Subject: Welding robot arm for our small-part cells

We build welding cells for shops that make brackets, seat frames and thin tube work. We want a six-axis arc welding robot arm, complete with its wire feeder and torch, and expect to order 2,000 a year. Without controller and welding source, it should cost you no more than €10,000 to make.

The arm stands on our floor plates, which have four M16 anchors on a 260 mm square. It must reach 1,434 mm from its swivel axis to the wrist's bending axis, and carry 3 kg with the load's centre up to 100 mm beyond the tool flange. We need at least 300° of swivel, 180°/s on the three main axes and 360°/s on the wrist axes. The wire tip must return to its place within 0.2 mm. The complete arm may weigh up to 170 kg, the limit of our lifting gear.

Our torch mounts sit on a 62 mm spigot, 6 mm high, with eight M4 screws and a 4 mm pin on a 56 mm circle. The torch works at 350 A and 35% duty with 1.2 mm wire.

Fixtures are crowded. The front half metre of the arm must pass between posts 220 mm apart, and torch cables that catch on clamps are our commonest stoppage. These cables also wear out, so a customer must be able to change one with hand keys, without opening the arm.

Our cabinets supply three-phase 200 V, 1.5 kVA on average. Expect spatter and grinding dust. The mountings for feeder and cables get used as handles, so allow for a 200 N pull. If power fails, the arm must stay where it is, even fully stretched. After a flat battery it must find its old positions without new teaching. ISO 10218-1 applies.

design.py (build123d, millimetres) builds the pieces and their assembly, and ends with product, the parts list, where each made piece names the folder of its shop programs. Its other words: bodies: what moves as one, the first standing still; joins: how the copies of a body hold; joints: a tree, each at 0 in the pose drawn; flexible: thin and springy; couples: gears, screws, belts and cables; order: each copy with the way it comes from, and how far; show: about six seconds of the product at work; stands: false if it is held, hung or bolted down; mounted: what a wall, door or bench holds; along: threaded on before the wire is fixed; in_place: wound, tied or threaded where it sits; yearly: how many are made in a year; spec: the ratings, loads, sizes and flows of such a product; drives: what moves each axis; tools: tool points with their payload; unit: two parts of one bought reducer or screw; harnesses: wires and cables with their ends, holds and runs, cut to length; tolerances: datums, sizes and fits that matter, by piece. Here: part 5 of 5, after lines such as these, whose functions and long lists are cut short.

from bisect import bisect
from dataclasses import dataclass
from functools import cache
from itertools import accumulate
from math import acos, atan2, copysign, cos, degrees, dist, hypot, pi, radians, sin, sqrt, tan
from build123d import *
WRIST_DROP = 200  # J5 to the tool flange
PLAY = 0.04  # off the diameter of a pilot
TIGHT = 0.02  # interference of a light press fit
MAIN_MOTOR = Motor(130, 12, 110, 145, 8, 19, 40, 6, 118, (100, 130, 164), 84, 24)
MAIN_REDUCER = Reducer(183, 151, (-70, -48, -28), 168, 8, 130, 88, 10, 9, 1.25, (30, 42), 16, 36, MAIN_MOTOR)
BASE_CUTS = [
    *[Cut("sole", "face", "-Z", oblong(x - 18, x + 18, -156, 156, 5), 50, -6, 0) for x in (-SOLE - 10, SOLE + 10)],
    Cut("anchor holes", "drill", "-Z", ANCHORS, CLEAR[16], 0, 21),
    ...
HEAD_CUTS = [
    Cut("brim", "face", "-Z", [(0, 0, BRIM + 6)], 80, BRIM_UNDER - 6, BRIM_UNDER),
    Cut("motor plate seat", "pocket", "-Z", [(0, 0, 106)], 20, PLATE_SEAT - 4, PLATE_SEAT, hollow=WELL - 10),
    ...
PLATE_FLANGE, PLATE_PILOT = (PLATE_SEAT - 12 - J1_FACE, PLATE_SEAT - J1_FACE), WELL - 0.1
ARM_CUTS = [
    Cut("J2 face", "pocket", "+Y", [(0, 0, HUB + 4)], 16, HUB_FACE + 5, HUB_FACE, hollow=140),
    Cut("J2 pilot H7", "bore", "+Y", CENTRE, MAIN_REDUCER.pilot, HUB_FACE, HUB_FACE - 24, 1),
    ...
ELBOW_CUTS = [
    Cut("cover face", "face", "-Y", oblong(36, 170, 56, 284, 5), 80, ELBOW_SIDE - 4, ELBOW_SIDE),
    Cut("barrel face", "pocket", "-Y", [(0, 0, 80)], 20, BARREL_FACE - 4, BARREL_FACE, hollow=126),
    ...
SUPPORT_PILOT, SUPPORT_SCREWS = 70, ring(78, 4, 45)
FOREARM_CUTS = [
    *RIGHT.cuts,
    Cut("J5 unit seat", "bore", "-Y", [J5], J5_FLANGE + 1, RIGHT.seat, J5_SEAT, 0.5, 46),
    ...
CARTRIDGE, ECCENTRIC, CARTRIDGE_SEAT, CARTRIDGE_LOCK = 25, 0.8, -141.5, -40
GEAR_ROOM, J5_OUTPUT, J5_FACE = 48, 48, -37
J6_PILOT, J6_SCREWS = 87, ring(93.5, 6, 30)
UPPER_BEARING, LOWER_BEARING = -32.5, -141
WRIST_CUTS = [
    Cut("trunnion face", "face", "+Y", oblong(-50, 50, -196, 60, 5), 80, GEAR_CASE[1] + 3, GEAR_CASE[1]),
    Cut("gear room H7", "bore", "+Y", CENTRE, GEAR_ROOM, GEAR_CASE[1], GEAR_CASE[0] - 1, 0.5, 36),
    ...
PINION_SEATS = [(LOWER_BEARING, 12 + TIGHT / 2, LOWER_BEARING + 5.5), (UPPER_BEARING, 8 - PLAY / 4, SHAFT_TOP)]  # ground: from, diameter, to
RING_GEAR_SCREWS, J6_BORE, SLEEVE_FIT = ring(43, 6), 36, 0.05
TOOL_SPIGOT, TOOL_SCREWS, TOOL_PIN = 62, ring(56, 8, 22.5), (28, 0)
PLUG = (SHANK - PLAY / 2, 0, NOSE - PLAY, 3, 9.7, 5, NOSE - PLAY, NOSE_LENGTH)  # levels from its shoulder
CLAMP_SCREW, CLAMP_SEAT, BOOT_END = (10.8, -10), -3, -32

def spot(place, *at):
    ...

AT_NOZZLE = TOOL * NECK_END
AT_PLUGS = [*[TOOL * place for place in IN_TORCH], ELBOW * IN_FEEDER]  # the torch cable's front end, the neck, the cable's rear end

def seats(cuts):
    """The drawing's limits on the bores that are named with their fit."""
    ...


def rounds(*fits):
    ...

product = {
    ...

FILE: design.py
    "tolerances": {
        "Base": seats(BASE_CUTS), "Turning head": seats(HEAD_CUTS), "Lower arm": seats(ARM_CUTS), "Elbow housing": seats(ELBOW_CUTS), "Forearm": seats(FOREARM_CUTS), "Wrist body": seats(WRIST_CUTS),
        "J1 motor plate": rounds((PLATE_PILOT, MAIN_REDUCER.motor_face - 2, "h7"), (MAIN_REDUCER.carrier, -2, "H7"), (MAIN_MOTOR.spigot, MAIN_REDUCER.motor_face - 2, "H7")),
        "Tool flange": rounds((TOOL_SPIGOT - PLAY / 2, 3 - WRIST_DROP, "h7"), (50 - PLAY / 4, -174, "js6")),
        "J6 bearing housing": rounds((66, -174, "H6"), (J6_PILOT - PLAY, -180, "js6")),
        "Trunnion": rounds((GEAR_ROOM - PLAY / 4, 56, "h6"), (30 + TIGHT / 2, 75, "js6"), (16 - TIGHT / 2, 62, "JS6"), (16 - TIGHT / 2, 76.5, "JS6")),
        "Support housing": rounds((42, 74, "H7"), (SUPPORT_PILOT - PLAY, 74, "js7")),
        "J6 input shaft": rounds((8 - PLAY / 4, 70, "js6"), (5 + TIGHT / 2, 48, "js6")),
        "J6 pinion shaft": rounds(*[(d, start + 3, "js5") for start, d, _ in PINION_SEATS]),
        "J6 cartridge": rounds((21, LOWER_BEARING + 2, "H6"), (19, UPPER_BEARING + 3, "H6"), (CARTRIDGE - PLAY / 4 + 2 * ECCENTRIC, -60, "js6")),
        "Neck foot": rounds((PLUG[0], -10, "h7")),
        "J6 cable sleeve": rounds((J6_BORE + SLEEVE_FIT, -160, "js6")), "J6 ring gear": rounds((J6_BORE, -160, "JS5"), (50, -168, "H6")),
    },
    "stands": False,
    "mounted": ["Base-1"],
    "spec": {"grams": 142000,
             "volts": 200, "watts": 1500,
             "flows": [{"of": "argon", "bar": 0.1, "in": spot(AT_PLUGS[0], 0, 0, BOOT_END + 2), "out": spot(AT_NOZZLE, 0, 0, -58), "bore": 1}]},
}
